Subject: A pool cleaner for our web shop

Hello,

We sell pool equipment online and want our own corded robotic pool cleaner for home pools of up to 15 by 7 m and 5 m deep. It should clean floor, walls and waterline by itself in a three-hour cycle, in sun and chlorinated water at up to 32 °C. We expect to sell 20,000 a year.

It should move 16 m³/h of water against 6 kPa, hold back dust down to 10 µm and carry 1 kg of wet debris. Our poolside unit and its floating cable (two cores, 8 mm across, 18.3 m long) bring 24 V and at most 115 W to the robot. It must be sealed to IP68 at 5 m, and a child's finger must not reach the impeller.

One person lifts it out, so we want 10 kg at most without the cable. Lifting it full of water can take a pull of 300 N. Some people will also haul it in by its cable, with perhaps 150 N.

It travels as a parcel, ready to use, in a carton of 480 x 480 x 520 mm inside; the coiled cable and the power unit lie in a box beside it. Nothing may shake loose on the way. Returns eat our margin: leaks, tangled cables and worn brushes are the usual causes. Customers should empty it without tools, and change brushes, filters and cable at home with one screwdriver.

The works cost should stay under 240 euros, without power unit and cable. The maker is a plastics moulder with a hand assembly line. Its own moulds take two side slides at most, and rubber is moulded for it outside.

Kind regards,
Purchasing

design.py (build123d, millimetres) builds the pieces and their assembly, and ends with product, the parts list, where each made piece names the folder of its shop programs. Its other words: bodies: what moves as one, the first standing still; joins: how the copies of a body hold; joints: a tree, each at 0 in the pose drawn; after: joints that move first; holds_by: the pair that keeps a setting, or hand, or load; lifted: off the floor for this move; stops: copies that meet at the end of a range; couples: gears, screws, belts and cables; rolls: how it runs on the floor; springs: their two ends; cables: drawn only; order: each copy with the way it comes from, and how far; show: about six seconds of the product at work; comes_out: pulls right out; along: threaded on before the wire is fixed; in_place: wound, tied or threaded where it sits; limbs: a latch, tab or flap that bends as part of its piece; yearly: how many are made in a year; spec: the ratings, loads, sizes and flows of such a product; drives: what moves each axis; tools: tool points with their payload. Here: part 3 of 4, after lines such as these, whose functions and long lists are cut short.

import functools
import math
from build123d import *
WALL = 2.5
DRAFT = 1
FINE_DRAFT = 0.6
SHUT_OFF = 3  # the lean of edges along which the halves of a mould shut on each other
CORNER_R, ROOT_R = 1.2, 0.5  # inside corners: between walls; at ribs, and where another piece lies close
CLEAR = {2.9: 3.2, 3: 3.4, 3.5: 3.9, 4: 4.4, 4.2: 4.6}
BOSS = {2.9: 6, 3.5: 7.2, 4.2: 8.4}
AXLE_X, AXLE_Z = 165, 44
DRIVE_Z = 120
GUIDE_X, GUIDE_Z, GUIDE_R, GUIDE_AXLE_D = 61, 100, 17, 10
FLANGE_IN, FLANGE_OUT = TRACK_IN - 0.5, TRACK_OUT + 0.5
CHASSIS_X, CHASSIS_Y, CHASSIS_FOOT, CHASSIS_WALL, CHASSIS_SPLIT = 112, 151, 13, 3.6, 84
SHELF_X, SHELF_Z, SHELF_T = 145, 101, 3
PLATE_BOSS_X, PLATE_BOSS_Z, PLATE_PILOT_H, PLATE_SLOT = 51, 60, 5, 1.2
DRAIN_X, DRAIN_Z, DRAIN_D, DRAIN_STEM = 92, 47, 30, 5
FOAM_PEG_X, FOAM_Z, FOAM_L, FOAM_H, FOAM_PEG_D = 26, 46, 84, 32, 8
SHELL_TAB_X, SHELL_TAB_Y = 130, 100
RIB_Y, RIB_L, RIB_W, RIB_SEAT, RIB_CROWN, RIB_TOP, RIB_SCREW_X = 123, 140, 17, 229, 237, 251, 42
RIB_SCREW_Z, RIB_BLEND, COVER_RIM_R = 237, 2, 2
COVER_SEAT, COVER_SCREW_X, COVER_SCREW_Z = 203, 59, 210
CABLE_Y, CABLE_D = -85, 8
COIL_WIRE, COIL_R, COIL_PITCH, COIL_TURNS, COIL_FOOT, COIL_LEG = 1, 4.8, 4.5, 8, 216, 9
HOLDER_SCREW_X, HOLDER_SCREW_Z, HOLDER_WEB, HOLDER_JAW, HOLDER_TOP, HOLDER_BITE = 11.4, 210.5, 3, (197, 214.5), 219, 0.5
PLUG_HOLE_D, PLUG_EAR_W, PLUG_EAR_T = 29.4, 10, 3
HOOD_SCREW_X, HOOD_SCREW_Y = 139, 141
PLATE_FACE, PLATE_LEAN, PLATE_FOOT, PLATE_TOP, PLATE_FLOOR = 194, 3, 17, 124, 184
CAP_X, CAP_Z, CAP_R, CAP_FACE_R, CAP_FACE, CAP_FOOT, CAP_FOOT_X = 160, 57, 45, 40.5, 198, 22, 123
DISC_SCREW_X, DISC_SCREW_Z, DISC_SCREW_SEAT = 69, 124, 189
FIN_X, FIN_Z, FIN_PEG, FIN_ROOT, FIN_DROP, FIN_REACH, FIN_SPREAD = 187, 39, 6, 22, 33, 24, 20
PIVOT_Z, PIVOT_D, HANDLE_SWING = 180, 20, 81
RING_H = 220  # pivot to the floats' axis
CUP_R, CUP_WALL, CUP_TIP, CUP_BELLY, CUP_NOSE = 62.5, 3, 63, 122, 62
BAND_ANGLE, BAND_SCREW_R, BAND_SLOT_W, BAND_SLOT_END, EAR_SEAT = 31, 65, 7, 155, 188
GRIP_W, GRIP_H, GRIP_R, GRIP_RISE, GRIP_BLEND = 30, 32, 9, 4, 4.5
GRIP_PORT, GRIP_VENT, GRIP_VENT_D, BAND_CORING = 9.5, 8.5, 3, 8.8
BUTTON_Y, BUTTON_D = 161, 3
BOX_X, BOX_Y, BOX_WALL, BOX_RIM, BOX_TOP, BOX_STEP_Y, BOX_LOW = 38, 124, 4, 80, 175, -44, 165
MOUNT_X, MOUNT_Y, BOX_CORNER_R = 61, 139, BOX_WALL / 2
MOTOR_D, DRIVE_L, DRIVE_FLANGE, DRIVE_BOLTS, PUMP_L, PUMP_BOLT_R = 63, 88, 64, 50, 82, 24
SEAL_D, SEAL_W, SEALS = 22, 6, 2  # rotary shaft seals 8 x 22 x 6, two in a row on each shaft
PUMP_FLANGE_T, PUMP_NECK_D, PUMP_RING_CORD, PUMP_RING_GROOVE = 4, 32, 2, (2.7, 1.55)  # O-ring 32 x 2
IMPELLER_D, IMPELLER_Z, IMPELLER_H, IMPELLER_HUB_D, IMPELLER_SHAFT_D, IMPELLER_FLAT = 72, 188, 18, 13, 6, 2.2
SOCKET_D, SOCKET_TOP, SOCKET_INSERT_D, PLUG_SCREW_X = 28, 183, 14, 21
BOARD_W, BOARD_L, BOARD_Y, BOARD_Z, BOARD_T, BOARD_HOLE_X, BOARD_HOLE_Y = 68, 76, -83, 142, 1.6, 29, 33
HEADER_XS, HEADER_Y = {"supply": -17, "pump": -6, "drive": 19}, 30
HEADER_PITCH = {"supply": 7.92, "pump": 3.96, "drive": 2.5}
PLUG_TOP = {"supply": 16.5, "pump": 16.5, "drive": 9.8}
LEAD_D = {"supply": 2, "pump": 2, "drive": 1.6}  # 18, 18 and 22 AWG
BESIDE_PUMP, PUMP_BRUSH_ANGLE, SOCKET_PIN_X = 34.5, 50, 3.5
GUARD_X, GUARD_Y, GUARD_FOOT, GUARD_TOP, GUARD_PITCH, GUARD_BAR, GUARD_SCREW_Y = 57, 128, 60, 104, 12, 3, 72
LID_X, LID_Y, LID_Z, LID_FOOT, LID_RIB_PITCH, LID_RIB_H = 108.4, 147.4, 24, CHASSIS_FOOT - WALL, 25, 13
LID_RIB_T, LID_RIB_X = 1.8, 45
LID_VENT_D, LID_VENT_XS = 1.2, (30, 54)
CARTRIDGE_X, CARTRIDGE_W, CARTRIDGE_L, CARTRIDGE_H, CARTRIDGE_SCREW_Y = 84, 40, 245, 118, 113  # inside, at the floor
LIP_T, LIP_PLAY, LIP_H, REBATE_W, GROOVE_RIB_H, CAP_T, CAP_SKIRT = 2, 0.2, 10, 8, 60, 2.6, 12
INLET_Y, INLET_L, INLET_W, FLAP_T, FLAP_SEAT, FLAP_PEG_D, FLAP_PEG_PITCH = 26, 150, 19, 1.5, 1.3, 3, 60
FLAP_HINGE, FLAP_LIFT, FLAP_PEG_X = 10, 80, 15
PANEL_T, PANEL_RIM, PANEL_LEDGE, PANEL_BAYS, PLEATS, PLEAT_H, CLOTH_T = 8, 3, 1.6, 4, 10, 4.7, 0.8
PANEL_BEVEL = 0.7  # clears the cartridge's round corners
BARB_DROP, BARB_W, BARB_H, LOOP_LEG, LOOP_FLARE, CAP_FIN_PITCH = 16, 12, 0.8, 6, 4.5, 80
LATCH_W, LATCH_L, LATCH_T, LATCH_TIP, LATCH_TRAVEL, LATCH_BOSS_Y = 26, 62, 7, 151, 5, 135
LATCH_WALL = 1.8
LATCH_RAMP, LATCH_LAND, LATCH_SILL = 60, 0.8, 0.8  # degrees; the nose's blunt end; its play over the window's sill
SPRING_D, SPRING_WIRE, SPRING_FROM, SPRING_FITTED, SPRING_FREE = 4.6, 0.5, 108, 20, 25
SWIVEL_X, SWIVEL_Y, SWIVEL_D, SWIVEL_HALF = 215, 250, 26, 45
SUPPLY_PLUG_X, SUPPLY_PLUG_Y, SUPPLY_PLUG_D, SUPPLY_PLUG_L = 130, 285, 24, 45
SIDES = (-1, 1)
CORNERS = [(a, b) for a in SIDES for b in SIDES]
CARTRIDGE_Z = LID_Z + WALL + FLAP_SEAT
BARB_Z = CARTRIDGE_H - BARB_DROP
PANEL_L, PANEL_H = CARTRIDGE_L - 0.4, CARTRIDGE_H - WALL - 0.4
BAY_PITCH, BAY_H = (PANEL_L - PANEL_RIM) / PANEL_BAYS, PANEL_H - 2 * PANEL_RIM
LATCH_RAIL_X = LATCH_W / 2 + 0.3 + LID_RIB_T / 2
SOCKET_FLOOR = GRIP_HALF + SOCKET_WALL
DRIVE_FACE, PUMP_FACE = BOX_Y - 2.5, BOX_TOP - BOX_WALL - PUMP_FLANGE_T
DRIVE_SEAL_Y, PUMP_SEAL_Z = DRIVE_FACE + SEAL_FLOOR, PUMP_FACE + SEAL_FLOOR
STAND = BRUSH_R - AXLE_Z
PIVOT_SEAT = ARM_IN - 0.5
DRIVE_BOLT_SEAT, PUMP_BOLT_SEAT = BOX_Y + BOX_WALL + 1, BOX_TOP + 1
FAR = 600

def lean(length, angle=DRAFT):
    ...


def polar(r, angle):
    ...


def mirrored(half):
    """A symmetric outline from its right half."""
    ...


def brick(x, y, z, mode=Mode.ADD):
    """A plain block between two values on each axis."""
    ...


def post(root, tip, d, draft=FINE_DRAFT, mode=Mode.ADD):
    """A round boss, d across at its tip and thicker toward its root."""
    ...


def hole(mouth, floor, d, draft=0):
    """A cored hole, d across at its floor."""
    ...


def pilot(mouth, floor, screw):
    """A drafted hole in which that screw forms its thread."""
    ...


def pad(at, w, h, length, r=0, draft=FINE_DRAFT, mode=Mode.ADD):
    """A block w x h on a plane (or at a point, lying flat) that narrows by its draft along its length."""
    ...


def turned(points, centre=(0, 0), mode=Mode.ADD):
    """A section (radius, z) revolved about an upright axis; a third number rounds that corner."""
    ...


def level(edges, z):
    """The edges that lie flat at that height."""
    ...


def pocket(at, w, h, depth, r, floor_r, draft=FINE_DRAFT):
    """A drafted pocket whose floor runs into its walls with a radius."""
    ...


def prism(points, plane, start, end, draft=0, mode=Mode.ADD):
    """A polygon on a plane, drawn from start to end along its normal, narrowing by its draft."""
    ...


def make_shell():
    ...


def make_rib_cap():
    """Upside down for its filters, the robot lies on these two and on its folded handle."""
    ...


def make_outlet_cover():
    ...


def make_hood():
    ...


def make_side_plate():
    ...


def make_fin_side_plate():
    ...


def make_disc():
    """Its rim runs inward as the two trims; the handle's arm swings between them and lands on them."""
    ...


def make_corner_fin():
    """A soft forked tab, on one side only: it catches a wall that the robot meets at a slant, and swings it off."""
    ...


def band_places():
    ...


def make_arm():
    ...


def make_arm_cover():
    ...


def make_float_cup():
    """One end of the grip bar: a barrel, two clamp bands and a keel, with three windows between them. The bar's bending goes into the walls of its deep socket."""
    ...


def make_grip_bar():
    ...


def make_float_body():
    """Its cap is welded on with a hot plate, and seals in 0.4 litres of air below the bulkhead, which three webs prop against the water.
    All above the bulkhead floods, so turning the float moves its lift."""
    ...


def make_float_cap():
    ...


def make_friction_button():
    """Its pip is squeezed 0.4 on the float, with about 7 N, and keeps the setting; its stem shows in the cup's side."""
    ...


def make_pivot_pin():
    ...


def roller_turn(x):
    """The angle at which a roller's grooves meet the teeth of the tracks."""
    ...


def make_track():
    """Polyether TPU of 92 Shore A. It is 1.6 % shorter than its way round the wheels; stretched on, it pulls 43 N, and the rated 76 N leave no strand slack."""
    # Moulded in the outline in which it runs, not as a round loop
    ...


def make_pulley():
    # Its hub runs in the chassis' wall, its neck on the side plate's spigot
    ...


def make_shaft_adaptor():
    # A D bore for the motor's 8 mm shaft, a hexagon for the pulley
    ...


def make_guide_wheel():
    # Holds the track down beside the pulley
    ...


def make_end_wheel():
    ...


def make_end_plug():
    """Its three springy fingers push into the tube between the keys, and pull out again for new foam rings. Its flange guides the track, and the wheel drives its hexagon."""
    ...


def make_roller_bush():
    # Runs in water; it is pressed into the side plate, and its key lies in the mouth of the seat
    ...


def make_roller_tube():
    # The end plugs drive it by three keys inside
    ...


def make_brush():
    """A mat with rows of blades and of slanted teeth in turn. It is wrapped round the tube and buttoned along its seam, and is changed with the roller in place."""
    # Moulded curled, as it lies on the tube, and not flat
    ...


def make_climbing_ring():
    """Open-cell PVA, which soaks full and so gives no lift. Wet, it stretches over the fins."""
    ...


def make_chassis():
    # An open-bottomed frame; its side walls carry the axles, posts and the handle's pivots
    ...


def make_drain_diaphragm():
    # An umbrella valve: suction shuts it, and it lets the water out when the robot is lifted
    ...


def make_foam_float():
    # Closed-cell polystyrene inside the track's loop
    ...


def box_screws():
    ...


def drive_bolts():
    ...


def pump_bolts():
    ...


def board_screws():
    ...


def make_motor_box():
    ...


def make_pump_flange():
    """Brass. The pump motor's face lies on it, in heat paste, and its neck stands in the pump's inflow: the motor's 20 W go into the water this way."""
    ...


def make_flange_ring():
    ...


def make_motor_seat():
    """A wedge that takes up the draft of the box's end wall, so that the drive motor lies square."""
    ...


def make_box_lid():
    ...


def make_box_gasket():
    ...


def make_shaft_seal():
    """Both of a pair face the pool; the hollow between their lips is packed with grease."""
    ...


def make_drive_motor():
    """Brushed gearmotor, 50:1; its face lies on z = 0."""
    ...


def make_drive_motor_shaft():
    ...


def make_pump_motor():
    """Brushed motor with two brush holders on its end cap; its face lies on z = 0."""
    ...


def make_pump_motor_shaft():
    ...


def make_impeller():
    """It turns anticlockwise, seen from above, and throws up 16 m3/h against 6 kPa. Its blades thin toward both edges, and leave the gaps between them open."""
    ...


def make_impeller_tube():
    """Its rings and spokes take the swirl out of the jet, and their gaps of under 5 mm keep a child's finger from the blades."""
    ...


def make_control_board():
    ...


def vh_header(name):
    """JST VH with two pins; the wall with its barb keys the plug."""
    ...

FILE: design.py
def vh_plug(name):
    """JST VH housing; its latch hooks under the header's barb."""
    half, top = HEADER_PITCH[name] / 2, PLUG_TOP[name]
    with BuildPart() as plug:
        brick((-half - 1.95, half + 1.95), (-4.4, 1.9), (3.2, top))
        latch = [(1.9, 11.5), (3.8, 11.5), (3.8, 7.7), (3.1, 7.7), (3.8, 6), (4.8, 6), (4.8, top), (3.8, top), (3.8, 12.5), (1.9, 12.5)]
        prism(latch, Plane.YZ, -2.5, 2.5)
        with GridLocations(2 * half, 0, 2, 1):
            pad((0, 0, 3.2), 1.16, 1.16, 8, draft=0, mode=Mode.SUBTRACT)
            hole((0, 0, top), (0, 0, top - 4), LEAD_D[name] + 0.4)
    return plug.part


def make_supply_header():
    return vh_header("supply")


def make_supply_lead_plug():
    return vh_plug("supply")


def make_board_header():
    return vh_header("pump")


def make_lead_plug():
    return vh_plug("pump")


def make_drive_header():
    """JST XH, two poles; its shroud takes the plug one way round, and no VH plug."""
    with BuildPart() as header:
        brick((-3.7, 3.7), (-3.4, 2.35), (0, 7))
        brick((-2.95, 2.95), (-2.65, 1.6), (2, 7), Mode.SUBTRACT)
        brick((-1.5, 1.5), (1.6, 2.35), (2.5, 5), Mode.SUBTRACT)
        with GridLocations(HEADER_PITCH["drive"], 0, 2, 1):
            pad((0, 0, -3.4), 0.64, 0.64, 9.4, draft=0)
    return header.part


def make_drive_lead_plug():
    """JST XH housing; its barb clicks into the shroud's window."""
    top = PLUG_TOP["drive"]
    with BuildPart() as plug:
        brick((-2.85, 2.85), (-2.55, 1.5), (2, top))
        prism([(1.5, 3), (2, 4.3), (2, 4.9), (1.5, 4.9)], Plane.YZ, -1.3, 1.3)
        with GridLocations(HEADER_PITCH["drive"], 0, 2, 1):
            pad((0, 0, 2), 0.66, 0.66, 4.3, draft=0, mode=Mode.SUBTRACT)
            hole((0, 0, top), (0, 0, top - 3), LEAD_D["drive"] + 0.3)
    return plug.part


def make_desiccant():
    with BuildPart() as sachet:
        Box(44, 60, 9, align=(Align.CENTER, Align.CENTER, Align.MIN))
        fillet(sachet.edges(), 4)
    return sachet.part


@functools.cache
def guard_body(inset):
    with BuildPart() as body:
        top = GUARD_TOP + 2
        spread = lean(top - GUARD_FOOT, 3) - inset
        pad((0, 0, top), 2 * (GUARD_X + spread), 2 * (GUARD_Y + spread), GUARD_FOOT + inset - top, 8 - inset, 3)
    return body.part


def guard_ends(mode):
    """The end walls stop under the box's flange."""
    prism(mirrored([(GUARD_X - 1.6, BOX_RIM - 8), (GUARD_X + 0.2, GUARD_TOP), (FAR, GUARD_TOP), (FAR, 120)]), Plane.XZ, -FAR, FAR, mode=mode)


def guard_slots(mode):
    with GridLocations(0, GUARD_PITCH, 1, 19):
        for side in SIDES:
            wide = (GUARD_PITCH - GUARD_BAR) / 2
            prism(mirrored([(wide, GUARD_FOOT - 1), (wide - 1, GUARD_TOP - 6)]), Plane.YZ, side * (GUARD_X - 2.5), side * (GUARD_X + 5), mode=mode)


def make_guard_screen():
    """Keeps the cartridges and coarse dirt off the motor unit."""
    mesh = GUARD_PITCH - GUARD_BAR
    with BuildPart() as guard:
        add(guard_body(0))
        add(guard_body(2), mode=Mode.SUBTRACT)
        guard_ends(Mode.SUBTRACT)
        with BuildSketch(Plane.XY.offset(GUARD_FOOT)):
            with GridLocations(GUARD_PITCH, GUARD_PITCH, 9, 21):
                Rectangle(mesh, mesh)
            with Locations(*[(0, side * GUARD_SCREW_Y) for side in SIDES]):
                Rectangle(GUARD_PITCH, GUARD_PITCH, mode=Mode.SUBTRACT)
                Circle(CLEAR[3.5] / 2)
        extrude(amount=2, mode=Mode.SUBTRACT)
        guard_slots(Mode.SUBTRACT)
    return guard.part


# ---------------------------------------------------------------- cable


def make_cable_socket():
    with BuildPart() as socket:
        turned([(0, -BOX_WALL - 5), (SOCKET_INSERT_D / 2 - 0.5, -BOX_WALL - 5), (SOCKET_INSERT_D / 2 - 0.12, -BOX_WALL), (SOCKET_INSERT_D / 2 - 0.12, 0), (10, 0), (10, 2), (0, 2)])
        for side, d in zip(SIDES, (2.4, 3)):
            post((side * SOCKET_PIN_X, 0, 2), (side * SOCKET_PIN_X, 0, 10), d, 0)
    return socket.part


def make_cable_plug():
    """Moulded on the cable; unlike pins key it, and an O-ring seals it in the box's raised socket."""
    r, top = SOCKET_D / 2 - 0.25, SOCKET_TOP - BOX_LOW
    with BuildPart() as plug:
        groove = [(r, 9), (r - 2.05, 9), (r - 2.05, 13), (r, 13)]
        turned([(0, 2.2), (r - 0.8, 2.2), (r, 3), *groove, (r, top), (SOCKET_D / 2 + 0.4, top), (SOCKET_D / 2 + 0.4, top + PLUG_EAR_T), (8, top + PLUG_EAR_T), (6, top + 13), (0, top + 13)])
        with BuildSketch(Plane.XY.offset(top)):
            SlotCenterToCenter(2 * PLUG_SCREW_X, PLUG_EAR_W)
            with Locations(*[(side * PLUG_SCREW_X, 0) for side in SIDES]):
                Circle(CLEAR[3.5] / 2, mode=Mode.SUBTRACT)
        extrude(amount=PLUG_EAR_T)
        for side, d in zip(SIDES, (2.4, 3)):
            hole((side * SOCKET_PIN_X, 0, 2), (side * SOCKET_PIN_X, 0, 11), d)
    return plug.part


def make_plug_ring():
    with BuildPart() as ring:
        Torus((23 + 3) / 2, 3 / 2)
    return ring.part


def drafted_across(low, high):
    """Drafts the top and the underside of what is drawn along y."""
    pad(Plane((0, 0, (low + high) / 2), (1, 0, 0), (0, 1, 0)), FAR, high - low, PLUG_HOLE_D, mode=Mode.INTERSECT)


def make_cable_holder():
    """One of two like halves. Two screws draw their teeth into the cable's jacket; they stand on the plug's ears, under its screws, so a pull on the cable
    goes past the plug into the motor box. Their flange shuts the shell's hatch."""
    foot, top, (low, high), bore = SOCKET_TOP + PLUG_EAR_T, COVER_SEAT + WALL, HOLDER_JAW, CABLE_D / 2
    socket, across = COIL_R + COIL_WIRE / 2 + 0.15, HOLDER_SCREW_X + BOSS[3.5] / 2
    with BuildPart() as holder:
        with BuildSketch(Plane.XY.offset(COVER_SEAT)):
            Circle(PLUG_HOLE_D / 2 + 0.6)
            SlotCenterToCenter(2 * PLUG_SCREW_X, PLUG_EAR_W + 3)
        extrude(amount=WALL)
        drafted_across(COVER_SEAT, top)
        for side in SIDES:
            post((side * PLUG_SCREW_X, 0, foot), (side * PLUG_SCREW_X, 0, top), BOSS[3.5] + 1.2, 0)
            hole((side * PLUG_SCREW_X, 0, foot), (side * PLUG_SCREW_X, 0, top), CLEAR[3.5])
        drafted_across(foot, top)
        web = [(9, low + 0.5), (15.5, foot + 3.5), (PLUG_SCREW_X - 3, foot + 3.5), (PLUG_SCREW_X - 3, top - 1), (across, top - 1), (across, high)]
        prism(mirrored(web), Plane.XZ, 0, -HOLDER_WEB)
        with BuildPart():
            turned([(0, low), (bore + WALL, low), (bore + WALL, high - 1.5), (socket + 2.2, high), (socket + 2.2, HOLDER_TOP), (0, HOLDER_TOP)])
            drafted_across(low, HOLDER_TOP)
        post((-HOLDER_SCREW_X, 0, HOLDER_SCREW_Z), (-HOLDER_SCREW_X, 10.5, HOLDER_SCREW_Z), BOSS[3.5] - 0.3)
        pilot((-HOLDER_SCREW_X, 0, HOLDER_SCREW_Z), (-HOLDER_SCREW_X, 10.5, HOLDER_SCREW_Z), 3.5)
        hole((HOLDER_SCREW_X, 0, HOLDER_SCREW_Z), (HOLDER_SCREW_X, HOLDER_WEB, HOLDER_SCREW_Z), CLEAR[3.5])
        teeth = [(r, low + 2 + 3.5 * k + h) for k in range(4) for r, h in ((bore, 0), (bore - HOLDER_BITE, 0.2), (bore - HOLDER_BITE, 0.8), (bore, 2))]
        turned([(0, low), (bore, low), *teeth, (bore, high), (socket, high + 0.3), (socket, HOLDER_TOP), (0, HOLDER_TOP)], mode=Mode.SUBTRACT)
        hole((COIL_R, 0, COIL_FOOT), (COIL_R, COIL_LEG, COIL_FOOT), COIL_WIRE + 0.4)
        brick((-FAR, FAR), (-FAR, 0), (0, FAR), Mode.SUBTRACT)
    return holder.part


def make_cable_spring():
    """An open coil, threaded on before the plug is moulded; its leg is caught in the holder. It bends with the cable from the holder's top on,
    so that both stay under the rib caps when the robot lies on its back."""
    start = (COIL_R, 0, COIL_FOOT)
    with BuildPart() as spring:
        with BuildLine() as coil:
            Helix(COIL_PITCH, COIL_PITCH * COIL_TURNS, COIL_R, (0, 0, COIL_FOOT), lefthand=True)
        with BuildSketch(Plane(start, z_dir=coil.line % 0)):
            Circle(COIL_WIRE / 2)
        sweep(path=coil.line, is_frenet=True)
        post((COIL_R, -0.2, COIL_FOOT), (COIL_R, COIL_LEG, COIL_FOOT), COIL_WIRE - 0.1, 0)
    return spring.part


def make_swivel_housing():
    r = SWIVEL_D / 2
    with BuildPart() as housing:
        turned([(0, -SWIVEL_HALF), (6, -SWIVEL_HALF), (8, 10 - SWIVEL_HALF), (r, 13 - SWIVEL_HALF), (r, SWIVEL_HALF - 20), (8.1, SWIVEL_HALF - 20), (8.1, 0), (0, 0)])
    return housing.part


def make_swivel_rotor():
    r = SWIVEL_D / 2 - 0.5
    with BuildPart() as rotor:
        turned([(0, 0.1), (8, 0.1), (8, SWIVEL_HALF - 19.8), (r, SWIVEL_HALF - 19.8), (r, SWIVEL_HALF - 12), (8, SWIVEL_HALF - 9), (6, SWIVEL_HALF), (0, SWIVEL_HALF)])
        with PolarLocations(r, 8):
            hole((0, 0, SWIVEL_HALF - 21), (0, 0, SWIVEL_HALF), 3)
    return rotor.part


def make_supply_plug():
    r = SUPPLY_PLUG_D / 2
    with BuildPart() as plug:
        turned([(0, 0), (5.5, 0), (8, 14), (9, SUPPLY_PLUG_L - 16), (r, SUPPLY_PLUG_L - 15), (r, SUPPLY_PLUG_L), (r - 2, SUPPLY_PLUG_L), (r - 2, SUPPLY_PLUG_L - 9), (0, SUPPLY_PLUG_L - 9)])
        for side, d in zip(SIDES, (2.4, 3)):
            post((side * SOCKET_PIN_X, 0, SUPPLY_PLUG_L - 9), (side * SOCKET_PIN_X, 0, SUPPLY_PLUG_L - 2), d, 0)
    return plug.part


# ---------------------------------------------------------------- bottom lid and filters


def flap_pegs():
    return [(-FLAP_PEG_X, k * FLAP_PEG_PITCH - INLET_Y) for k in (-1, 0, 1)]


def lid_fittings():
    """What one half of the lid carries: the collar round an inlet, the lip and posts of a cartridge, and those of a latch."""
    top, half, end = LID_Z + WALL, CARTRIDGE_W / 2 + LIP_T, CARTRIDGE_L / 2 + LIP_T
    with BuildPart() as fittings:
        with Locations((CARTRIDGE_X, 0)):
            pad((0, -INLET_Y, LID_Z), INLET_W + 8, INLET_L + 8, WALL / 2)
            pad((0, -INLET_Y, LID_Z), INLET_W + 4.4, INLET_L + 4.4, LID_FOOT - LID_Z, 4)
            fillet(fittings.faces().filter_by(Axis.Z).sort_by(Axis.Z)[1].inner_wires()[0].edges(), CORNER_R)
            for side in SIDES:
                brick((side * half, side * (half - LIP_T)), (-end, end), (top, CARTRIDGE_Z))
                brick((-half, half), (side * end, side * (end - LIP_T)), (top, CARTRIDGE_Z))
                post((0, side * CARTRIDGE_SCREW_Y, CARTRIDGE_Z), (0, side * CARTRIDGE_SCREW_Y, CHASSIS_FOOT + 2), BOSS[3.5])
            for x, y in flap_pegs():
                post((x, y, top), (x, y, CARTRIDGE_Z), FLAP_PEG_D, 0)
        post((0, LATCH_BOSS_Y, LID_Z), (0, LATCH_BOSS_Y, LID_Z - LATCH_T - 0.4), 6.9)
        post((0, LATCH_BOSS_Y, top), (0, LATCH_BOSS_Y, top + 1.5), 6.9)
        pad((0, SPRING_FROM - 1, LID_Z), 4.6, 2, -4.8)
    return fittings.part


def latch_notches(mode):
    """The gaps in the lid's skirt through which the latches reach the chassis."""
    for side in SIDES:
        pad((0, side * LID_Y, LID_FOOT - 1), 2 * LATCH_RAIL_X, 9, LID_Z - LID_FOOT + 1, draft=SHUT_OFF, mode=mode)


def lid_vents():
    """One in each cell between the lid's ribs, clear of the cartridges and the latches."""
    rows = [(k + 0.5) * LID_RIB_PITCH for k in range(-6, 6)]
    return [(side * x, y) for side in SIDES for x in LID_VENT_XS for y in rows] + [(0, y) for y in rows if abs(y) < LATCH_TIP - LATCH_L - LATCH_TRAVEL]


def make_bottom_lid():
    """Suction presses its flange on the chassis' rim all round. Its ribs run both ways from rim to rim, and the two in the middle guide the latches."""
    top, rail = LID_Z + WALL, LATCH_RAIL_X
    with BuildPart() as lid:
        pad((0, 0, LID_FOOT), 2 * LID_X + 0.6, 2 * LID_Y + 0.6, top - LID_FOOT, 4.5, DRAFT)
        pad((0, 0, LID_FOOT), 2 * CHASSIS_X - 1.8, 2 * CHASSIS_Y, WALL, 2, DRAFT)
        fillet(lid.edges(Select.NEW), ROOT_R)
        pad((0, 0, LID_FOOT), 2 * (LID_X - WALL) + 0.6, 2 * (LID_Y - WALL) + 0.6, LID_Z - LID_FOOT, 2, DRAFT, Mode.SUBTRACT)
        for side in SIDES:
            for x in (rail, LID_RIB_X):
                pad((side * x, 0, LID_Z), LID_RIB_T, 2 * LID_Y - WALL, -LID_RIB_H)
            for k in range(-5, 6):
                start = rail if abs(k * LID_RIB_PITCH) > LATCH_TIP - LATCH_L - LATCH_TRAVEL else -1
                pad((side * (LID_X - 1 + start) / 2, k * LID_RIB_PITCH, LID_Z), LID_X - 1 - start, LID_RIB_T, -LID_RIB_H)
        fillet(level(lid.edges(), LID_Z), ROOT_R)
        latch_notches(Mode.SUBTRACT)
        with PolarLocations(0, 2):
            add(lid_fittings())
            with Locations((CARTRIDGE_X, 0)):
                pad((0, -INLET_Y, LID_FOOT), INLET_W + 0.3, INLET_L + 0.3, top - LID_FOOT, 2, mode=Mode.SUBTRACT)
                for side in SIDES:
                    pilot((0, side * CARTRIDGE_SCREW_Y, CARTRIDGE_Z), (0, side * CARTRIDGE_SCREW_Y, CHASSIS_FOOT + 3.6), 3.5)
            pilot((0, LATCH_BOSS_Y, LID_Z - LATCH_T - 0.4), (0, LATCH_BOSS_Y, top - 0.2), 3.5)
        # The cells open downward; their air leaves through these vents, which widen upward so that grit passes
        with Locations(*lid_vents()):
            hole((0, 0, top), (0, 0, LID_Z), LID_VENT_D, SHUT_OFF)
    return lid.part


def latch_ramp(mode):
    top, rise = LID_Z - 0.2, LATCH_T - LATCH_LAND
    prism([(LATCH_TIP - lean(rise, 90 - LATCH_RAMP), top), (LATCH_TIP, top - rise), (FAR, top - rise), (FAR, top)], Plane.YZ, -FAR, FAR, mode=mode)


def make_latch():
    """Its ramp rides over the chassis' edge, and its spring throws it into the window there. The washer holds it close behind the ramp, so it neither droops nor jams."""
    top = LID_Z - 0.2
    foot, tail = top - LATCH_T, LATCH_TIP - LATCH_L
    with BuildPart() as latch:
        pad((0, LATCH_TIP - LATCH_L / 2, top), LATCH_W, LATCH_L, -LATCH_T, 2)
        latch_ramp(Mode.SUBTRACT)
        for side in SIDES:
            pocket((side * 8.4, LATCH_TIP - LATCH_L / 2, top), 5.2, LATCH_L - 4, LATCH_WALL - LATCH_T, CORNER_R, LATCH_WALL / 2)
        for start, end in ((tail + 2, SPRING_FROM - 4.5), (LATCH_BOSS_Y + LATCH_TRAVEL + 5.5, LATCH_TIP - 2)):
            pocket((0, (start + end) / 2, top), 7.4, end - start, LATCH_WALL - LATCH_T, CORNER_R, LATCH_WALL / 2)
        with BuildPart(mode=Mode.SUBTRACT) as trough:
            pad((0, SPRING_FROM + (SPRING_FITTED - 2.5) / 2, top), SPRING_D + 1.6, SPRING_FITTED + 2.6, LATCH_WALL - LATCH_T)
            fillet(level(trough.edges().filter_by(Axis.Y), foot + LATCH_WALL), LATCH_WALL / 2)
        pad((0, LATCH_BOSS_Y + LATCH_TRAVEL / 2, top), 7.5, 7.1 + LATCH_TRAVEL, -LATCH_T, 3.4, mode=Mode.SUBTRACT)
        for k in range(4):
            brick((-10, 10), (tail + 8 + 5 * k, tail + 9.5 + 5 * k), (foot - 1.2, foot))
    return latch.part


def make_latch_spring():
    with BuildPart() as spring:
        turned([(SPRING_D / 2 - SPRING_WIRE, 0), (SPRING_D / 2, 0), (SPRING_D / 2, SPRING_FITTED), (SPRING_D / 2 - SPRING_WIRE, SPRING_FITTED)])
    return spring.part

def make_inlet_flap():
    """The flow lifts it; it falls shut and keeps the dirt in when the pump stops."""
    with BuildPart() as flap:
        root, tip = 1 - CARTRIDGE_W / 2, CARTRIDGE_W / 2 - PANEL_T - 0.8
        with BuildSketch():
            with Locations(((root + tip) / 2, -INLET_Y)):
                RectangleRounded(tip - root, INLET_L + 6, 2)
            with Locations(*flap_pegs()):
                Circle(FLAP_PEG_D / 2 + 0.05, mode=Mode.SUBTRACT)
        extrude(amount=FLAP_T)
    return flap.part


def tub_spread(z):
    """How far the cartridge's walls have leant out at that height."""
    return lean(z - WALL, FINE_DRAFT)


def tub_outside(inset, z, mode=Mode.ADD):
    """The cartridge's outside, from the barbs, where it is widest, up or down to z."""
    grow = LIP_T + tub_spread(BARB_Z) - inset
    pad((0, 0, BARB_Z), CARTRIDGE_W + 2 * grow, CARTRIDGE_L + 2 * grow, z - BARB_Z, 2 - inset, mode=mode)


def loop_y(z):
    """The inner face of the cap's loop."""
    return CARTRIDGE_L / 2 + LIP_T + tub_spread(BARB_Z) + LIP_PLAY + lean(CARTRIDGE_H - z, SHUT_OFF)


def tub_windows(width, top, mode):
    """The windows in the cartridge's sides, cut that wide across it from that height down."""
    length = CARTRIDGE_L + 2 * (tub_spread(CARTRIDGE_H) - REBATE_W - lean(CARTRIDGE_H - top, SHUT_OFF))
    pad((0, 0, top), width, length, LIP_H - top, draft=SHUT_OFF, mode=mode)


def make_cartridge_frame():
    """A tub with the inlet in its floor and a window in each side. A panel drops into the grooves behind each window, and the flow presses it on the window's border."""
    end, spread = CARTRIDGE_L / 2, tub_spread(CARTRIDGE_H)
    with BuildPart() as frame:
        for z in (0, CARTRIDGE_H):
            tub_outside(0, z)
        with BuildPart(mode=Mode.SUBTRACT) as room:
            pad((0, 0, CARTRIDGE_H), CARTRIDGE_W + 2 * spread, CARTRIDGE_L + 2 * spread, WALL - CARTRIDGE_H)
            fillet([e for e in room.edges() if e.center().Z < CARTRIDGE_H - 1], LIP_T / 2)
        tub_windows(FAR, CARTRIDGE_H, Mode.SUBTRACT)
        for a, b in CORNERS:
            pad((a * (CARTRIDGE_W / 2 - PANEL_T - LIP_PLAY - 1.3), b * (end - 2), WALL), 2.6, 7, GROOVE_RIB_H)
            fillet(frame.edges(Select.NEW), ROOT_R)
            nose = loop_y(BARB_Z) + BARB_H
            barb = [(end + 1.5, BARB_Z), (nose, BARB_Z), (nose, BARB_Z + 0.8), (end + 1.5, BARB_Z + 5)]
            prism([(b * y, z) for y, z in barb], Plane.YZ, 0, a * BARB_W / 2)
        for side in SIDES:
            hole((0, side * CARTRIDGE_SCREW_Y, 0), (0, side * CARTRIDGE_SCREW_Y, WALL), CLEAR[3.5])
        pad((0, -INLET_Y, WALL), CARTRIDGE_W - 2 * PANEL_T, INLET_L + 9, -WALL, mode=Mode.SUBTRACT)
    return frame.part


def cap_windows(mode):
    for side in SIDES:
        pad((0, side * (loop_y(CARTRIDGE_H) + 2.2), CARTRIDGE_H + CAP_T), BARB_W + 3, 5, -BARB_DROP - CAP_T - 0.3, draft=SHUT_OFF, mode=mode)


def loop_face(out):
    """A loop's section that far outside its inner face, from the cap down to the end of its finger tab."""
    knee = BARB_Z - 6
    return [(loop_y(CARTRIDGE_H) + out, CARTRIDGE_H), (loop_y(knee) + out, knee), (loop_y(knee) + LOOP_FLARE + out, knee - 8)]


def make_cartridge_cap():
    """Its tapered fins push the panels' heads out against its skirts, which close the windows' tops. A finger under either flared loop lifts that off its barb."""
    head, end, top = CARTRIDGE_W / 2 + tub_spread(CARTRIDGE_H), loop_y(CARTRIDGE_H), CARTRIDGE_H + CAP_T
    with BuildPart() as cap:
        pad((0, 0, CARTRIDGE_H), 2 * (head + LIP_T), 2 * end, CAP_T, 2, 25)
        with BuildPart():
            skirt = [(0.05, 0), (0.15, 4 - CAP_SKIRT), (LIP_T - 0.8, -CAP_SKIRT), (LIP_T - 0.25, -CAP_SKIRT), (LIP_T - 0.1, 0)]
            for side in SIDES:
                prism([(side * (head + x), CARTRIDGE_H + z) for x, z in skirt], Plane.XZ, -end, end)
            pad((0, 0, CARTRIDGE_H), FAR, CARTRIDGE_L + 2 * (tub_spread(CARTRIDGE_H) - REBATE_W - LIP_PLAY), -CAP_SKIRT, draft=8, mode=Mode.INTERSECT)
        with BuildPart():
            with GridLocations(0, CAP_FIN_PITCH, 1, 3):
                pad((0, 0, CARTRIDGE_H), CARTRIDGE_W, 1.8, -CAP_SKIRT)
            fin = head - PANEL_T - LIP_PLAY
            prism(mirrored([(fin, CARTRIDGE_H), (fin - 0.1, CARTRIDGE_H - 3), (fin - 5, CARTRIDGE_H - CAP_SKIRT)]), Plane.XZ, -end, end, mode=Mode.INTERSECT)
        with BuildPart():
            loop = [(end - 2, top), (end - 2, CARTRIDGE_H), *loop_face(0), *loop_face(CAP_T)[::-1], (end + CAP_T - 1, top)]
            for side in SIDES:
                prism([(side * y, z) for y, z in loop], Plane.YZ, -CARTRIDGE_W / 2, CARTRIDGE_W / 2)
            with BuildPart(mode=Mode.INTERSECT):
                for length in (CAP_T, -2 * BARB_DROP):
                    pad((0, 0, CARTRIDGE_H), BARB_W + 1.4 + 2 * LOOP_LEG, FAR, length)
        cap_windows(Mode.SUBTRACT)
    return cap.part


def panel_bays():
    return [((k - (PANEL_BAYS - 1) / 2) * BAY_PITCH, 0) for k in range(PANEL_BAYS)]


def make_filter_panel():
    """A rim and three bars of full depth, with a ledge behind each pack of pleats; z runs outward."""
    with BuildPart() as panel:
        pad((0, 0, 0), PANEL_L, PANEL_H, PANEL_T, 1)
        chamfer(level(panel.edges(), PANEL_T), PANEL_BEVEL)
        with Locations(*panel_bays()):
            pad((0, 0, 0), BAY_PITCH - PANEL_RIM + 0.25, BAY_H + 0.25, PANEL_T - PANEL_LEDGE, mode=Mode.SUBTRACT)
            pad((0, 0, PANEL_T), BAY_PITCH - PANEL_RIM - 5, BAY_H - 8, -PANEL_LEDGE, 2, mode=Mode.SUBTRACT)
    return panel.part


def make_filter_cloth():
    with BuildPart() as cloth:
        length, crest = BAY_PITCH - PANEL_RIM, PANEL_T - PANEL_LEDGE
        zigzag = [(length * (k / (2 * PLEATS) - 0.5), crest - PLEAT_H * (k % 2)) for k in range(2 * PLEATS + 1)]
        prism(zigzag + [(x, z - 1.8 * CLOTH_T) for x, z in zigzag[::-1]], Plane.XZ, -BAY_H / 2, BAY_H / 2)
    return cloth.part


# ---------------------------------------------------------------- standard parts


def pan_screw(d, length, head, high, pointed=True):
    with BuildPart() as screw:
        tip = [(0.1 * d, -length), (d / 2, 0.8 * d - length)] if pointed else [(0.39 * d, -length), (d / 2, 0.12 * d - length)]
        turned([(0, -length), *tip, (d / 2, 0), (head / 2, 0), (head / 2, 0.5 * high), (0.44 * head, 0.8 * high), (0.32 * head, high), (0, high)])
        with PolarLocations(0, 2, angular_range=180):
            prism([(-0.27 * head, high + 0.01), (0.27 * head, high + 0.01), (0.08 * head, 0.3 * high), (-0.08 * head, 0.3 * high)], Plane.XZ, -0.11 * d, 0.11 * d, mode=Mode.SUBTRACT)
    return screw.part


def make_board_screw():
    return pan_screw(2.9, 9.5, 5.5, 2.4)


def make_latch_screw():
    return pan_screw(3.5, 9.5, 6.6, 2.9)


def make_short_screw():
    return pan_screw(3.5, 13, 6.6, 2.9)


def make_screw():
    return pan_screw(3.5, 16, 6.6, 2.9)


def make_band_screw():
    return pan_screw(3.5, 32, 6.6, 2.9)


def make_plug_screw():
    return pan_screw(3.5, 32, 6.6, 2.9)


def make_pivot_screw():
    return pan_screw(4.2, 13, 8, 3.5)


def make_frame_screw():
    return pan_screw(4.2, 19, 8, 3.5)


def make_drive_motor_screw():
    return pan_screw(4, 16, 8, 3.1, False)


def make_pump_motor_screw():
    return pan_screw(4, 16, 8, 3.1, False)


def make_impeller_screw():
    return pan_screw(3, 10, 5.6, 2.4, False)


def washer(bore, d, thick):
    with BuildPart() as ring:
        turned([(bore / 2, 0), (d / 2, 0), (d / 2, thick), (bore / 2, thick)])
    return ring.part


def make_sealing_washer():
    return washer(4.5, 7, 1)


def make_latch_washer():
    return washer(3.7, 11, 0.8)


# ---------------------------------------------------------------- assembly


def outboard(side, x=0, z=0):
    """Stands a piece that is built lying down at the near (-1) or far (1) side."""
    return Plane((x, 0, z), (-side, 0, 0), (0, side, 0)).location


def panel_place(side):
    """A filter panel stands on the cartridge's floor and leans with its wall."""
    across, down = polar(1, FINE_DRAFT)
    foot = Plane((CARTRIDGE_X + side * (CARTRIDGE_W / 2 - PANEL_T), 0, CARTRIDGE_Z + WALL), (0, side, 0), (side * across, 0, -down))
    return foot.location * Pos(0, PANEL_H / 2)


def facing(at, way):
    """A screw whose head looks that way."""
    return Plane(at, z_dir=way).location


UP, DOWN, ACROSS = (0, 0, 1), (0, 0, -1), (0, 1, 0)
TURNS = [Rot(0, 0, 180), Rot(0, 0, 0)]

if __name__ == "__main__":
    short, screw, frame_screw = make_short_screw(), make_screw(), make_frame_screw()
    track, disc, arm, arm_cover, cup = make_track(), make_disc(), make_arm(), make_arm_cover(), make_float_cup()
    hood, rib_cap, fin, button, pivot_pin = make_hood(), make_rib_cap(), make_corner_fin(), make_friction_button(), make_pivot_pin()
    float_body, float_cap, band_screw, pivot_screw = make_float_body(), make_float_cap(), make_band_screw(), make_pivot_screw()
    pulley, guide, wheel, plug, bush = make_pulley(), make_guide_wheel(), make_end_wheel(), make_end_plug(), make_roller_bush()
    tube, brush, ring, foam, diaphragm = make_roller_tube(), make_brush(), make_climbing_ring(), make_foam_float(), make_drain_diaphragm()
    seal, sealing_washer, drive_screw, pump_screw, board_screw = make_shaft_seal(), make_sealing_washer(), make_drive_motor_screw(), make_pump_motor_screw(), make_board_screw()
    holder, plug_screw = make_cable_holder(), make_plug_screw()
    cartridge, cartridge_cap, panel, cloth, flap = make_cartridge_frame(), make_cartridge_cap(), make_filter_panel(), make_filter_cloth(), make_inlet_flap()
    latch, spring, latch_screw, latch_washer = make_latch(), make_latch_spring(), make_latch_screw(), make_latch_washer()

    stand = Location((0, 0, STAND))
    rollers = [Location((a * AXLE_X, 0, AXLE_Z), (0, roller_turn(a * AXLE_X), 0)) for a in SIDES]
    roller_ends = [roller * outboard(side) for roller in rollers for side in SIDES]
    rings = [outboard(side, 0, PIVOT_Z + RING_H) for side in SIDES]
    drive = outboard(1, 0, DRIVE_Z)
    board = Location((0, BOARD_Y, BOARD_Z + BOARD_T), (0, 180, 0))
    headers = {name: board * Pos(x, HEADER_Y, BOARD_T) for name, x in HEADER_XS.items()}
    panels = [turn * panel_place(side) for turn in TURNS for side in SIDES]
    latch_seat = LID_Z - LATCH_T - 0.4
    swivel = facing((SWIVEL_X, SWIVEL_Y, SWIVEL_D / 2), (0, 1, 0))

    assembly = Compound(children=[
        stand * make_chassis(),  # Chassis-1
        stand * make_shell(),  # Shell-1
        *[stand * Pos(a * SHELL_TAB_X, b * SHELL_TAB_Y, SHELF_Z + WALL) * short for a, b in CORNERS],  # Short screw
        *[stand * Pos(0, side * RIB_Y) * rib_cap for side in SIDES],  # Rib cap
        *[stand * Pos(a * RIB_SCREW_X, b * RIB_Y, RIB_SCREW_Z + 1) * short for a, b in CORNERS],  # Short screw
        stand * make_impeller_tube(),  # Impeller tube-1
        stand * make_outlet_cover(),  # Outlet cover-1
        *[stand * Pos(side * COVER_SCREW_X, 0, COVER_SCREW_Z) * screw for side in SIDES],  # Screw
        *[stand * turn * hood for turn in TURNS],  # Hood
        *[stand * Pos(a * HOOD_SCREW_X, b * HOOD_SCREW_Y, SHELF_Z + 3) * short for a, b in CORNERS],  # Short screw
        stand * outboard(-1) * make_side_plate(),  # Side plate-1
        stand * outboard(1) * make_fin_side_plate(),  # Fin side plate-1
        *[stand * facing((a * GUIDE_X, b * (PLATE_FLOOR + WALL), GUIDE_Z), (0, b, 0)) * frame_screw for a, b in CORNERS],  # Frame screw
        *[stand * facing((a * PLATE_BOSS_X, b * (PLATE_FLOOR + WALL), PLATE_BOSS_Z), (0, b, 0)) * frame_screw for a, b in CORNERS],  # Frame screw
        *[stand * outboard(side) * disc for side in SIDES],  # Disc
        *[stand * facing((a * DISC_SCREW_X, b * DISC_SCREW_SEAT, DISC_SCREW_Z), (0, b, 0)) * frame_screw for a, b in CORNERS],  # Frame screw
        *[stand * outboard(1, a * FIN_X, FIN_Z) * fin for a in SIDES],  # Corner fin
        *[stand * outboard(1, a * FIN_X, FIN_Z) * Pos(FIN_PEG, 0, CAP_FACE + WALL) * short for a in SIDES],  # Short screw
        *[stand * facing((a * DRAIN_X, b * CHASSIS_Y, DRAIN_Z), (0, b, 0)) * diaphragm for a, b in CORNERS],  # Drain diaphragm
        *[stand * outboard(side, 0, FOAM_Z) * foam for side in SIDES],  # Foam float
        *[stand * outboard(side) * track for side in SIDES],  # Track
        *[stand * outboard(side, 0, DRIVE_Z) * pulley for side in SIDES],  # Pulley
        stand * drive * make_shaft_adaptor(),  # Shaft adaptor-1
        *[stand * outboard(b, a * GUIDE_X, GUIDE_Z) * guide for a, b in CORNERS],  # Guide wheel
        *[stand * outboard(b, a * AXLE_X, AXLE_Z) * bush for a, b in CORNERS],  # Roller bush
        *[stand * roller * outboard(1) * tube for roller in rollers],  # Roller tube
        *[stand * roller * outboard(1) * brush for roller in rollers],  # Brush
        *[stand * end * ring for end in roller_ends],  # Climbing ring
        *[stand * end * plug for end in roller_ends],  # End plug
        *[stand * end * wheel for end in roller_ends],  # End wheel
        *[stand * end * Pos(0, 0, FLANGE_OUT + WALL) * short for end in roller_ends],  # Short screw
        *[stand * outboard(side, 0, PIVOT_Z) * arm for side in SIDES],  # Arm
        *[stand * outboard(side, 0, PIVOT_Z) * arm_cover for side in SIDES],  # Arm cover
        *[stand * at * cup for at in rings],  # Float cup
        stand * outboard(1, 0, PIVOT_Z + RING_H + GRIP_RISE) * make_grip_bar(),  # Grip bar-1
        *[stand * at * Pos(0, GRIP_RISE + side * GRIP_PORT, SOCKET_FLOOR) * screw for at in rings for side in SIDES],  # Screw
        *[stand * at * band * Pos(BAND_SCREW_R, 0, EAR_SEAT) * band_screw for at in rings for band in band_places()],  # Band screw
        *[stand * at * facing((side * (CUP_R - CUP_WALL + 1), 0, BUTTON_Y), (side, 0, 0)) * button for at in rings for side in SIDES],  # Friction button
        *[stand * at * float_body for at in rings],  # Float body
        *[stand * at * float_cap for at in rings],  # Float cap
        *[stand * outboard(side, 0, PIVOT_Z) * pivot_pin for side in SIDES],  # Pivot pin
        *[stand * outboard(side, 0, PIVOT_Z) * Pos(0, 0, PIVOT_SEAT + WALL) * pivot_screw for side in SIDES],  # Pivot screw
        stand * make_motor_box(),  # Motor box-1
        *[stand * facing((a * MOUNT_X, b * MOUNT_Y, BOX_RIM), DOWN) * frame_screw for a, b in CORNERS],  # Frame screw
        *[stand * at * Pos(0, 0, k * SEAL_W) * seal for at in (drive * Pos(0, 0, DRIVE_SEAL_Y), Pos(0, 0, PUMP_SEAL_Z)) for k in range(SEALS)],  # Shaft seal
        stand * Pos(0, 0, PUMP_FACE) * make_pump_flange(),  # Pump flange-1
        stand * Pos(0, 0, BOX_TOP - BOX_WALL + PUMP_RING_GROOVE[1] / 2) * make_flange_ring(),  # Flange ring-1
        stand * drive * make_motor_seat(),  # Motor seat-1
        stand * drive * Pos(0, 0, DRIVE_FACE) * make_drive_motor(),  # Drive motor-1
        stand * drive * Pos(0, 0, DRIVE_FACE) * make_drive_motor_shaft(),  # Drive motor shaft-1
        *[stand * drive * Pos(x, y, DRIVE_BOLT_SEAT) * sealing_washer for x, y in drive_bolts()],  # Sealing washer
        *[stand * drive * Pos(x, y, DRIVE_BOLT_SEAT + 1) * drive_screw for x, y in drive_bolts()],  # Drive motor screw
        stand * Pos(0, 0, PUMP_FACE) * make_pump_motor(),  # Pump motor-1
        stand * Pos(0, 0, PUMP_FACE) * make_pump_motor_shaft(),  # Pump motor shaft-1
        *[stand * Pos(x, y, PUMP_BOLT_SEAT) * sealing_washer for x, y in pump_bolts()],  # Sealing washer
        *[stand * Pos(x, y, PUMP_BOLT_SEAT + 1) * pump_screw for x, y in pump_bolts()],  # Pump motor screw
        stand * make_impeller(),  # Impeller-1
        stand * Pos(0, 0, IMPELLER_Z + 14.5) * make_impeller_screw(),  # Impeller screw-1
        stand * board * make_control_board(),  # Control board-1
        stand * headers["supply"] * make_supply_header(),  # Supply header-1
        stand * headers["supply"] * make_supply_lead_plug(),  # Supply lead plug-1
        stand * headers["pump"] * make_board_header(),  # Board header-1
        stand * headers["pump"] * make_lead_plug(),  # Lead plug-1
        stand * headers["drive"] * make_drive_header(),  # Drive header-1
        stand * headers["drive"] * make_drive_lead_plug(),  # Drive lead plug-1
        *[stand * facing((x, y, BOARD_Z), DOWN) * board_screw for x, y in board_screws()],  # Board screw
        stand * Pos(0, BOARD_Y, BOX_RIM) * make_desiccant(),  # Desiccant-1
        stand * make_box_gasket(),  # Box gasket-1
        stand * make_box_lid(),  # Box lid-1
        *[stand * facing((x, y, BOX_RIM - BOX_WALL), DOWN) * screw for x, y in box_screws()],  # Screw
        stand * make_guard_screen(),  # Guard screen-1
        *[stand * facing((0, side * GUARD_SCREW_Y, GUARD_FOOT), DOWN) * short for side in SIDES],  # Short screw
        stand * Pos(0, CABLE_Y, BOX_LOW) * make_cable_socket(),  # Cable socket-1
        stand * Pos(0, CABLE_Y, BOX_LOW) * make_cable_plug(),  # Cable plug-1
        stand * Pos(0, CABLE_Y, BOX_LOW + 11) * make_plug_ring(),  # Plug ring-1
        *[stand * Pos(side * PLUG_SCREW_X, CABLE_Y, COVER_SEAT + WALL) * plug_screw for side in SIDES],  # Plug screw
        *[stand * Pos(0, CABLE_Y) * turn * holder for turn in TURNS],  # Cable holder
        stand * Pos(0, CABLE_Y) * make_cable_spring(),  # Cable spring-1
        *[stand * facing((side * HOLDER_SCREW_X, CABLE_Y + side * HOLDER_WEB, HOLDER_SCREW_Z), (0, side, 0)) * short for side in SIDES],  # Short screw
        swivel * make_swivel_housing(),  # Swivel housing-1
        swivel * make_swivel_rotor(),  # Swivel rotor-1
        facing((SUPPLY_PLUG_X, SUPPLY_PLUG_Y, SUPPLY_PLUG_D / 2), (0, -1, 0)) * make_supply_plug(),  # Supply plug-1
        stand * make_bottom_lid(),  # Bottom lid-1
        *[stand * turn * Pos(CARTRIDGE_X, 0, LID_Z + WALL) * flap for turn in TURNS],  # Inlet flap
        *[stand * turn * Pos(CARTRIDGE_X, 0, CARTRIDGE_Z) * cartridge for turn in TURNS],  # Cartridge frame
        *[stand * turn * Pos(CARTRIDGE_X, side * CARTRIDGE_SCREW_Y, CARTRIDGE_Z + WALL) * short for turn in TURNS for side in SIDES],  # Short screw
        *[stand * at * panel for at in panels],  # Filter panel
        *[stand * at * Pos(*bay) * cloth for at in panels for bay in panel_bays()],  # Filter cloth
        *[stand * turn * Pos(CARTRIDGE_X, 0, CARTRIDGE_Z) * cartridge_cap for turn in TURNS],  # Cartridge cap
        *[stand * turn * latch for turn in TURNS],  # Latch
        *[stand * turn * facing((0, SPRING_FROM, LID_Z - 2.8), (0, 1, 0)) * spring for turn in TURNS],  # Latch spring
        *[stand * turn * facing((0, LATCH_BOSS_Y, latch_seat), DOWN) * latch_washer for turn in TURNS],  # Latch washer
        *[stand * turn * facing((0, LATCH_BOSS_Y, latch_seat - 0.8), DOWN) * latch_screw for turn in TURNS],  # Latch screw
    ])


def over_floor(x, y, z):
    """A point of the robot as it stands."""
    return [x, y, z + STAND]


def copies(piece, first, last=None):
    """Names of the copies first to last."""
    return [f"{piece}-{n}" for n in range(first, (last or first) + 1)]


def made(piece, material, finish, **more):
    return {piece: {"folder": piece.lower().replace(" ", "_"), "material": material, "finish": finish, **more}}


def step(pieces, way, travel):
    return {"put": pieces, "from": list(way), "travel": travel}


def both_sides(piece, first, travel, inward=False):
    """Steps for four copies that come from the near and the far side in turn."""
    return [step([f"{piece}-{first + k}", f"{piece}-{first + k + 2}"], (0, -side if inward else side, 0), travel) for k, side in enumerate(SIDES)]


def pair(piece, travel, first=1):
    """Steps for a near and a far copy."""
    return [step(copies(piece, first + k), (0, side, 0), travel) for k, side in enumerate(SIDES)]


def roller_steps(n):
    first = 2 * n - 1
    steps = [{"put": copies("Roller tube", n)}, {"put": copies("Brush", n), "in_place": "wound"}, *pair("Climbing ring", 50, first)]
    return steps + pair("End plug", 30, first) + pair("End wheel", 30, first) + pair("Short screw", 30, 14 + first)


def roller_body(n):
    return [*copies("Roller tube", n), *copies("Brush", n), *[c for piece in ("Climbing ring", "End plug", "End wheel") for c in copies(piece, 2 * n - 1, 2 * n)], *copies("Short screw", 13 + 2 * n, 14 + 2 * n)]


def pleat_packs(panel):
    return copies("Filter cloth", PANEL_BAYS * (panel - 1) + 1, PANEL_BAYS * panel)


def hinge(name, body, at, axis=(0, 1, 0), on="frame", **more):
    return {"name": name, "type": "hinge", "on": on, "moves": body, "at": over_floor(*at), "axis": list(axis), **more}


def lead(name, finish, *points):
    """A lead inside the motor box, through points with their headings."""
    return {"d": LEAD_D[name], "finish": f"{finish} plastic", "through": [["frame", over_floor(*at), list(way)] for at, way in points]}


def plug_mouth(name, pole):
    """Where a lead leaves its plug on the board; pole 1 is pin 1."""
    return Vector(pole * HEADER_PITCH[name] / 2 - HEADER_XS[name], BOARD_Y + HEADER_Y, BOARD_Z - PLUG_TOP[name])


def supply_lead(pole, finish):
    """From the socket over the back of the board, round its edge and up into J1."""
    end, over, bend = plug_mouth("supply", pole), BOARD_Z + 7, 6.5
    return lead("supply", finish, ((pole * SOCKET_PIN_X, CABLE_Y, BOX_LOW - BOX_WALL - 5), DOWN), ((pole * SOCKET_PIN_X, CABLE_Y + 7, over), ACROSS), ((end.X, end.Y + bend, over), ACROSS),
                ((end.X, end.Y + 2 * bend, over - bend), DOWN), (end + (0, 2 * bend, -2), DOWN), (end + (0, bend, -2 - bend), (0, -1, 0)), (end + (0, 0, -2), UP), (end, UP))


def drive_lead(pole, finish):
    """From J2 past the pump motor to the drive motor's end cap."""
    z = DRIVE_Z - 6 - 2 * pole
    return lead("drive", finish, (plug_mouth("drive", pole), DOWN), ((-27 + pole, -38, z), (-0.6, 0.8, 0)), ((-BESIDE_PUMP, 0, z), ACROSS), ((-26, DRIVE_FACE - DRIVE_L + 3, z), ACROSS))


def pump_leads():
    """From J3 to the two brush holders."""
    top = PUMP_FACE - PUMP_L + 8
    near, far = polar(38, PUMP_BRUSH_ANGLE + 180), polar(38, PUMP_BRUSH_ANGLE - 7.5)
    return [lead("pump", "black", (plug_mouth("pump", -1), DOWN), ((-9, -46, top + 9), (-0.8, 0.55, -0.2)), ((*near, top), DOWN)),
            lead("pump", "red", (plug_mouth("pump", 1), DOWN), ((21, -42, top + 10), (0.6, 0.75, -0.2)), ((BESIDE_PUMP, 0, top + 2), ACROSS), ((*far, top - 4), (*polar(1, PUMP_BRUSH_ANGLE + 80), 0)))]


BLACK, BLUE, WHITE, STEEL = "#1b1b1d plastic", "#14a9f0 plastic", "white plastic", "stainless steel"
DRIVE_MOTOR = "brushed DC gear motor 63 mm, 24 V 30 W, 50:1, 70 rpm, 2 N m, 8 mm D shaft, with thermal protector"
PUMP_MOTOR = "brushed DC pump motor 63 mm, 24 V 85 W, 2800 rpm, 0.22 N m, ball bearings, with thermal protector"
SWIVEL = "in-line cable swivel with slip ring, 2 poles, 8 A, IP68"
GUIDES = [f"{end} {side} guide" for end in ("front", "rear") for side in ("near", "far")]
HEADERS, LEAD_PLUGS = ["Supply header-1", "Board header-1", "Drive header-1"], ["Supply lead plug-1", "Lead plug-1", "Drive lead plug-1"]
RING_Z = PIVOT_Z + RING_H
SPRING_Z = LID_Z - 2.8
COIL_TOP = COIL_FOOT + COIL_PITCH * COIL_TURNS

product = {
    "name": "Robotic pool cleaner",
    "yearly": 20000,
    "pieces": {
        **made("Chassis", "ABS", BLACK),
        **made("Shell", "ASA", BLACK),
        **made("Rib cap", "ASA", BLACK),
        **made("Outlet cover", "ASA", BLACK),
        **made("Impeller tube", "ABS", BLACK),
        **made("Hood", "ASA", BLACK),
        **made("Side plate", "ASA", BLACK),
        **made("Fin side plate", "ASA", BLACK),
        **made("Disc", "ASA", BLUE),
        **made("Corner fin", "rubber EPDM", "black rubber"),
        **made("Drain diaphragm", "rubber EPDM", "black rubber"),
        **made("Foam float", "foam", WHITE),
        **made("Track", "TPU", "#cfd0d2 plastic"),
        **made("Pulley", "acetal (POM)", WHITE),
        **made("Shaft adaptor", "sintered stainless steel", STEEL),
        **made("Guide wheel", "acetal (POM)", WHITE),
        **made("Roller bush", "HDPE", WHITE),
        **made("Roller tube", "PVC", "grey plastic"),
        **made("Brush", "rubber EPDM", "#1e8ff0 plastic"),
        **made("Climbing ring", "foam", WHITE),
        **made("End plug", "ABS", WHITE),
        **made("End wheel", "acetal (POM)", WHITE),
        **made("Arm", "ASA", BLACK),
        **made("Arm cover", "ASA", BLACK),
        **made("Float cup", "ASA", BLACK),
        **made("Grip bar", "ASA", BLACK),
        **made("Friction button", "rubber EPDM", "black rubber"),
        **made("Float body", "ASA", BLUE),
        **made("Float cap", "ASA", BLUE),
        **made("Pivot pin", "acetal (POM)", WHITE),
        **made("Motor box", "PBT-GF30", BLACK),
        **made("Pump flange", "brass CW617N", "brass"),
        **made("Motor seat", "PBT-GF30", BLACK),
        **made("Box lid", "PBT-GF30", BLACK),
        **made("Impeller", "PP-GF30", "#eadfae plastic"),
        **made("Control board", "FR4", "#1f6b3a plastic"),
        **made("Guard screen", "PP", "grey plastic"),
        **made("Cable holder", "ABS", BLACK),
        **made("Cable spring", "stainless steel 316", STEEL),
        **made("Bottom lid", "ABS", "light grey plastic"),
        **made("Inlet flap", "rubber EPDM", "black rubber"),
        **made("Cartridge frame", "ABS", "grey plastic"),
        **made("Cartridge cap", "ABS", "grey plastic"),
        **made("Filter panel", "ABS", WHITE),
        **made("Latch", "acetal (POM)", "yellow plastic"),
        **made("Latch spring", "stainless steel 304", STEEL),
        "Filter cloth": {"bought": "pleated polyester filter medium, 5 micron", "material": "fabric", "finish": WHITE, "grams": 3.5},
        "Drive motor": {"bought": DRIVE_MOTOR, "material": "steel", "finish": "zinc steel", "grams": 1130,
                        "threads": [{"male": False, "d": 4, "pitch": 0.7, "from": [x, y, 0], "to": [x, y, -12]} for x, y in drive_bolts()]},
        "Drive motor shaft": {"bought": DRIVE_MOTOR, "material": "stainless steel 316", "finish": STEEL, "grams": 20},
        "Pump motor": {"bought": PUMP_MOTOR, "material": "steel", "finish": "blackened steel", "grams": 1030,
                       "threads": [{"male": False, "d": 4, "pitch": 0.7, "from": [x, y, 0], "to": [x, y, -9]} for x, y in pump_bolts()]},
        "Pump motor shaft": {"bought": PUMP_MOTOR, "material": "stainless steel 316", "finish": STEEL, "grams": 20,
                             "threads": [{"male": False, "d": 3, "pitch": 0.5, "from": [0, 0, IMPELLER_Z - PUMP_FACE + 11.8], "to": [0, 0, IMPELLER_Z - PUMP_FACE + 2]}]},
        "Shaft seal": {"bought": "rotary shaft seal 8 x 22 x 6 for pressure, type BABSL, nbr, with dirt lip and stainless spring", "material": "rubber", "finish": "black rubber", "grams": 4.3},
        "Box gasket": {"bought": "nitrile O-ring, 3 mm cord, 208 mm bore, laid in its groove", "material": "rubber NBR", "finish": "black rubber", "grams": 6},
        "Plug ring": {"bought": "ORING 23x3"},
        "Flange ring": {"bought": "ORING 32x2"},
        "Sealing washer": {"bought": "bonded seal M4, 4.5 x 7 x 1, stainless and nitrile", "material": "stainless steel 316", "finish": STEEL, "grams": 0.15},
        "Desiccant": {"bought": "silica gel sachet 20 g", "material": "card", "finish": "#c89a5e paint", "grams": 20},
        "Board header": {"bought": "JST VH header B2P-VH, 2 poles, 10 A", "material": "PA6", "finish": WHITE, "grams": 0.6},
        "Lead plug": {"bought": "JST VH plug VHR-2N with crimp contacts, 2 poles, 10 A", "material": "PA6", "finish": WHITE, "grams": 0.8},
        "Supply header": {"bought": "JST VH header B2P3-VH, 2 poles at 7.92 mm, 10 A", "material": "PA6", "finish": WHITE, "grams": 0.8},
        "Supply lead plug": {"bought": "JST VH plug VHR-3N with crimp contacts in its 2 outer ways, 10 A", "material": "PA6", "finish": WHITE, "grams": 1},
        "Drive header": {"bought": "JST XH header B2B-XH-A, 2 poles, 3 A", "material": "PA6", "finish": WHITE, "grams": 0.3},
        "Drive lead plug": {"bought": "JST XH plug XHP-2 with crimp contacts, 2 poles, 3 A", "material": "PA6", "finish": WHITE, "grams": 0.3},
        "Cable socket": {"bought": "bulkhead socket insert for potting in epoxy, 2 poles, 8 A", "material": "PBT-GF30", "finish": BLACK, "grams": 5},
        "Cable plug": {"bought": "sealed cable plug, 2 poles, 8 A, IP68, moulded on the floating cable", "material": "PBT-GF30", "finish": WHITE, "grams": 22},
        "Swivel housing": {"bought": SWIVEL, "material": "acetal (POM)", "finish": WHITE, "grams": 30},
        "Swivel rotor": {"bought": SWIVEL, "material": "acetal (POM)", "finish": WHITE, "grams": 15},
        "Supply plug": {"bought": "keyed twist-lock plug, 2 poles, 8 A, for the 24 V poolside supply", "material": "PA6", "finish": BLACK, "grams": 18},
        "Latch washer": {"bought": "large washer ISO7093 M3.5, 11 x 0.8, stainless", "material": "stainless steel 316", "finish": STEEL, "grams": 0.5},
        # The machine screws come with a locking patch, and the others lock in the thread that they form
        **{name: {"bought": size, "material": "stainless steel 316", "finish": STEEL} for name, size in {
            "Board screw": "TAPPING 2.9x9.5", "Latch screw": "TAPPING 3.5x9.5", "Short screw": "TAPPING 3.5x13", "Screw": "TAPPING 3.5x16", "Band screw": "TAPPING 3.5x32", "Plug screw": "TAPPING 3.5x32",
            "Pivot screw": "TAPPING 4.2x13", "Frame screw": "TAPPING 4.2x19", "Drive motor screw": "ISO7045 M4x16", "Pump motor screw": "ISO7045 M4x16", "Impeller screw": "ISO7045 M3x10"}.items()},
    },
    "bodies": {
        "frame": ["Chassis-1"],
        "drive": ["Drive motor shaft-1", "Shaft adaptor-1", "Pulley-2"],
        "idle pulley": ["Pulley-1"],
        **{name: copies("Guide wheel", k + 1) for k, name in enumerate(GUIDES)},
        "front roller": roller_body(1),
        "rear roller": roller_body(2),
        "impeller": ["Pump motor shaft-1", "Impeller-1", "Impeller screw-1"],
        "handle": ["Grip bar-1", *[c for piece in ("Arm", "Arm cover", "Float cup") for c in copies(piece, 1, 2)], *copies("Screw", 3, 6), *copies("Band screw", 1, 4), *copies("Friction button", 1, 4)],
        "near float": ["Float body-1", "Float cap-1"],
        "far float": ["Float body-2", "Float cap-2"],
        "lid": ["Bottom lid-1", *[c for piece in ("Inlet flap", "Cartridge frame", "Cartridge cap", "Latch spring", "Latch washer", "Latch screw") for c in copies(piece, 1, 2)],
                *copies("Short screw", 23, 26), *copies("Filter panel", 1, 4), *copies("Filter cloth", 1, 4 * PANEL_BAYS)],
        "near latch": ["Latch-1"],
        "far latch": ["Latch-2"],
        "swivel": ["Swivel rotor-1"],
    },
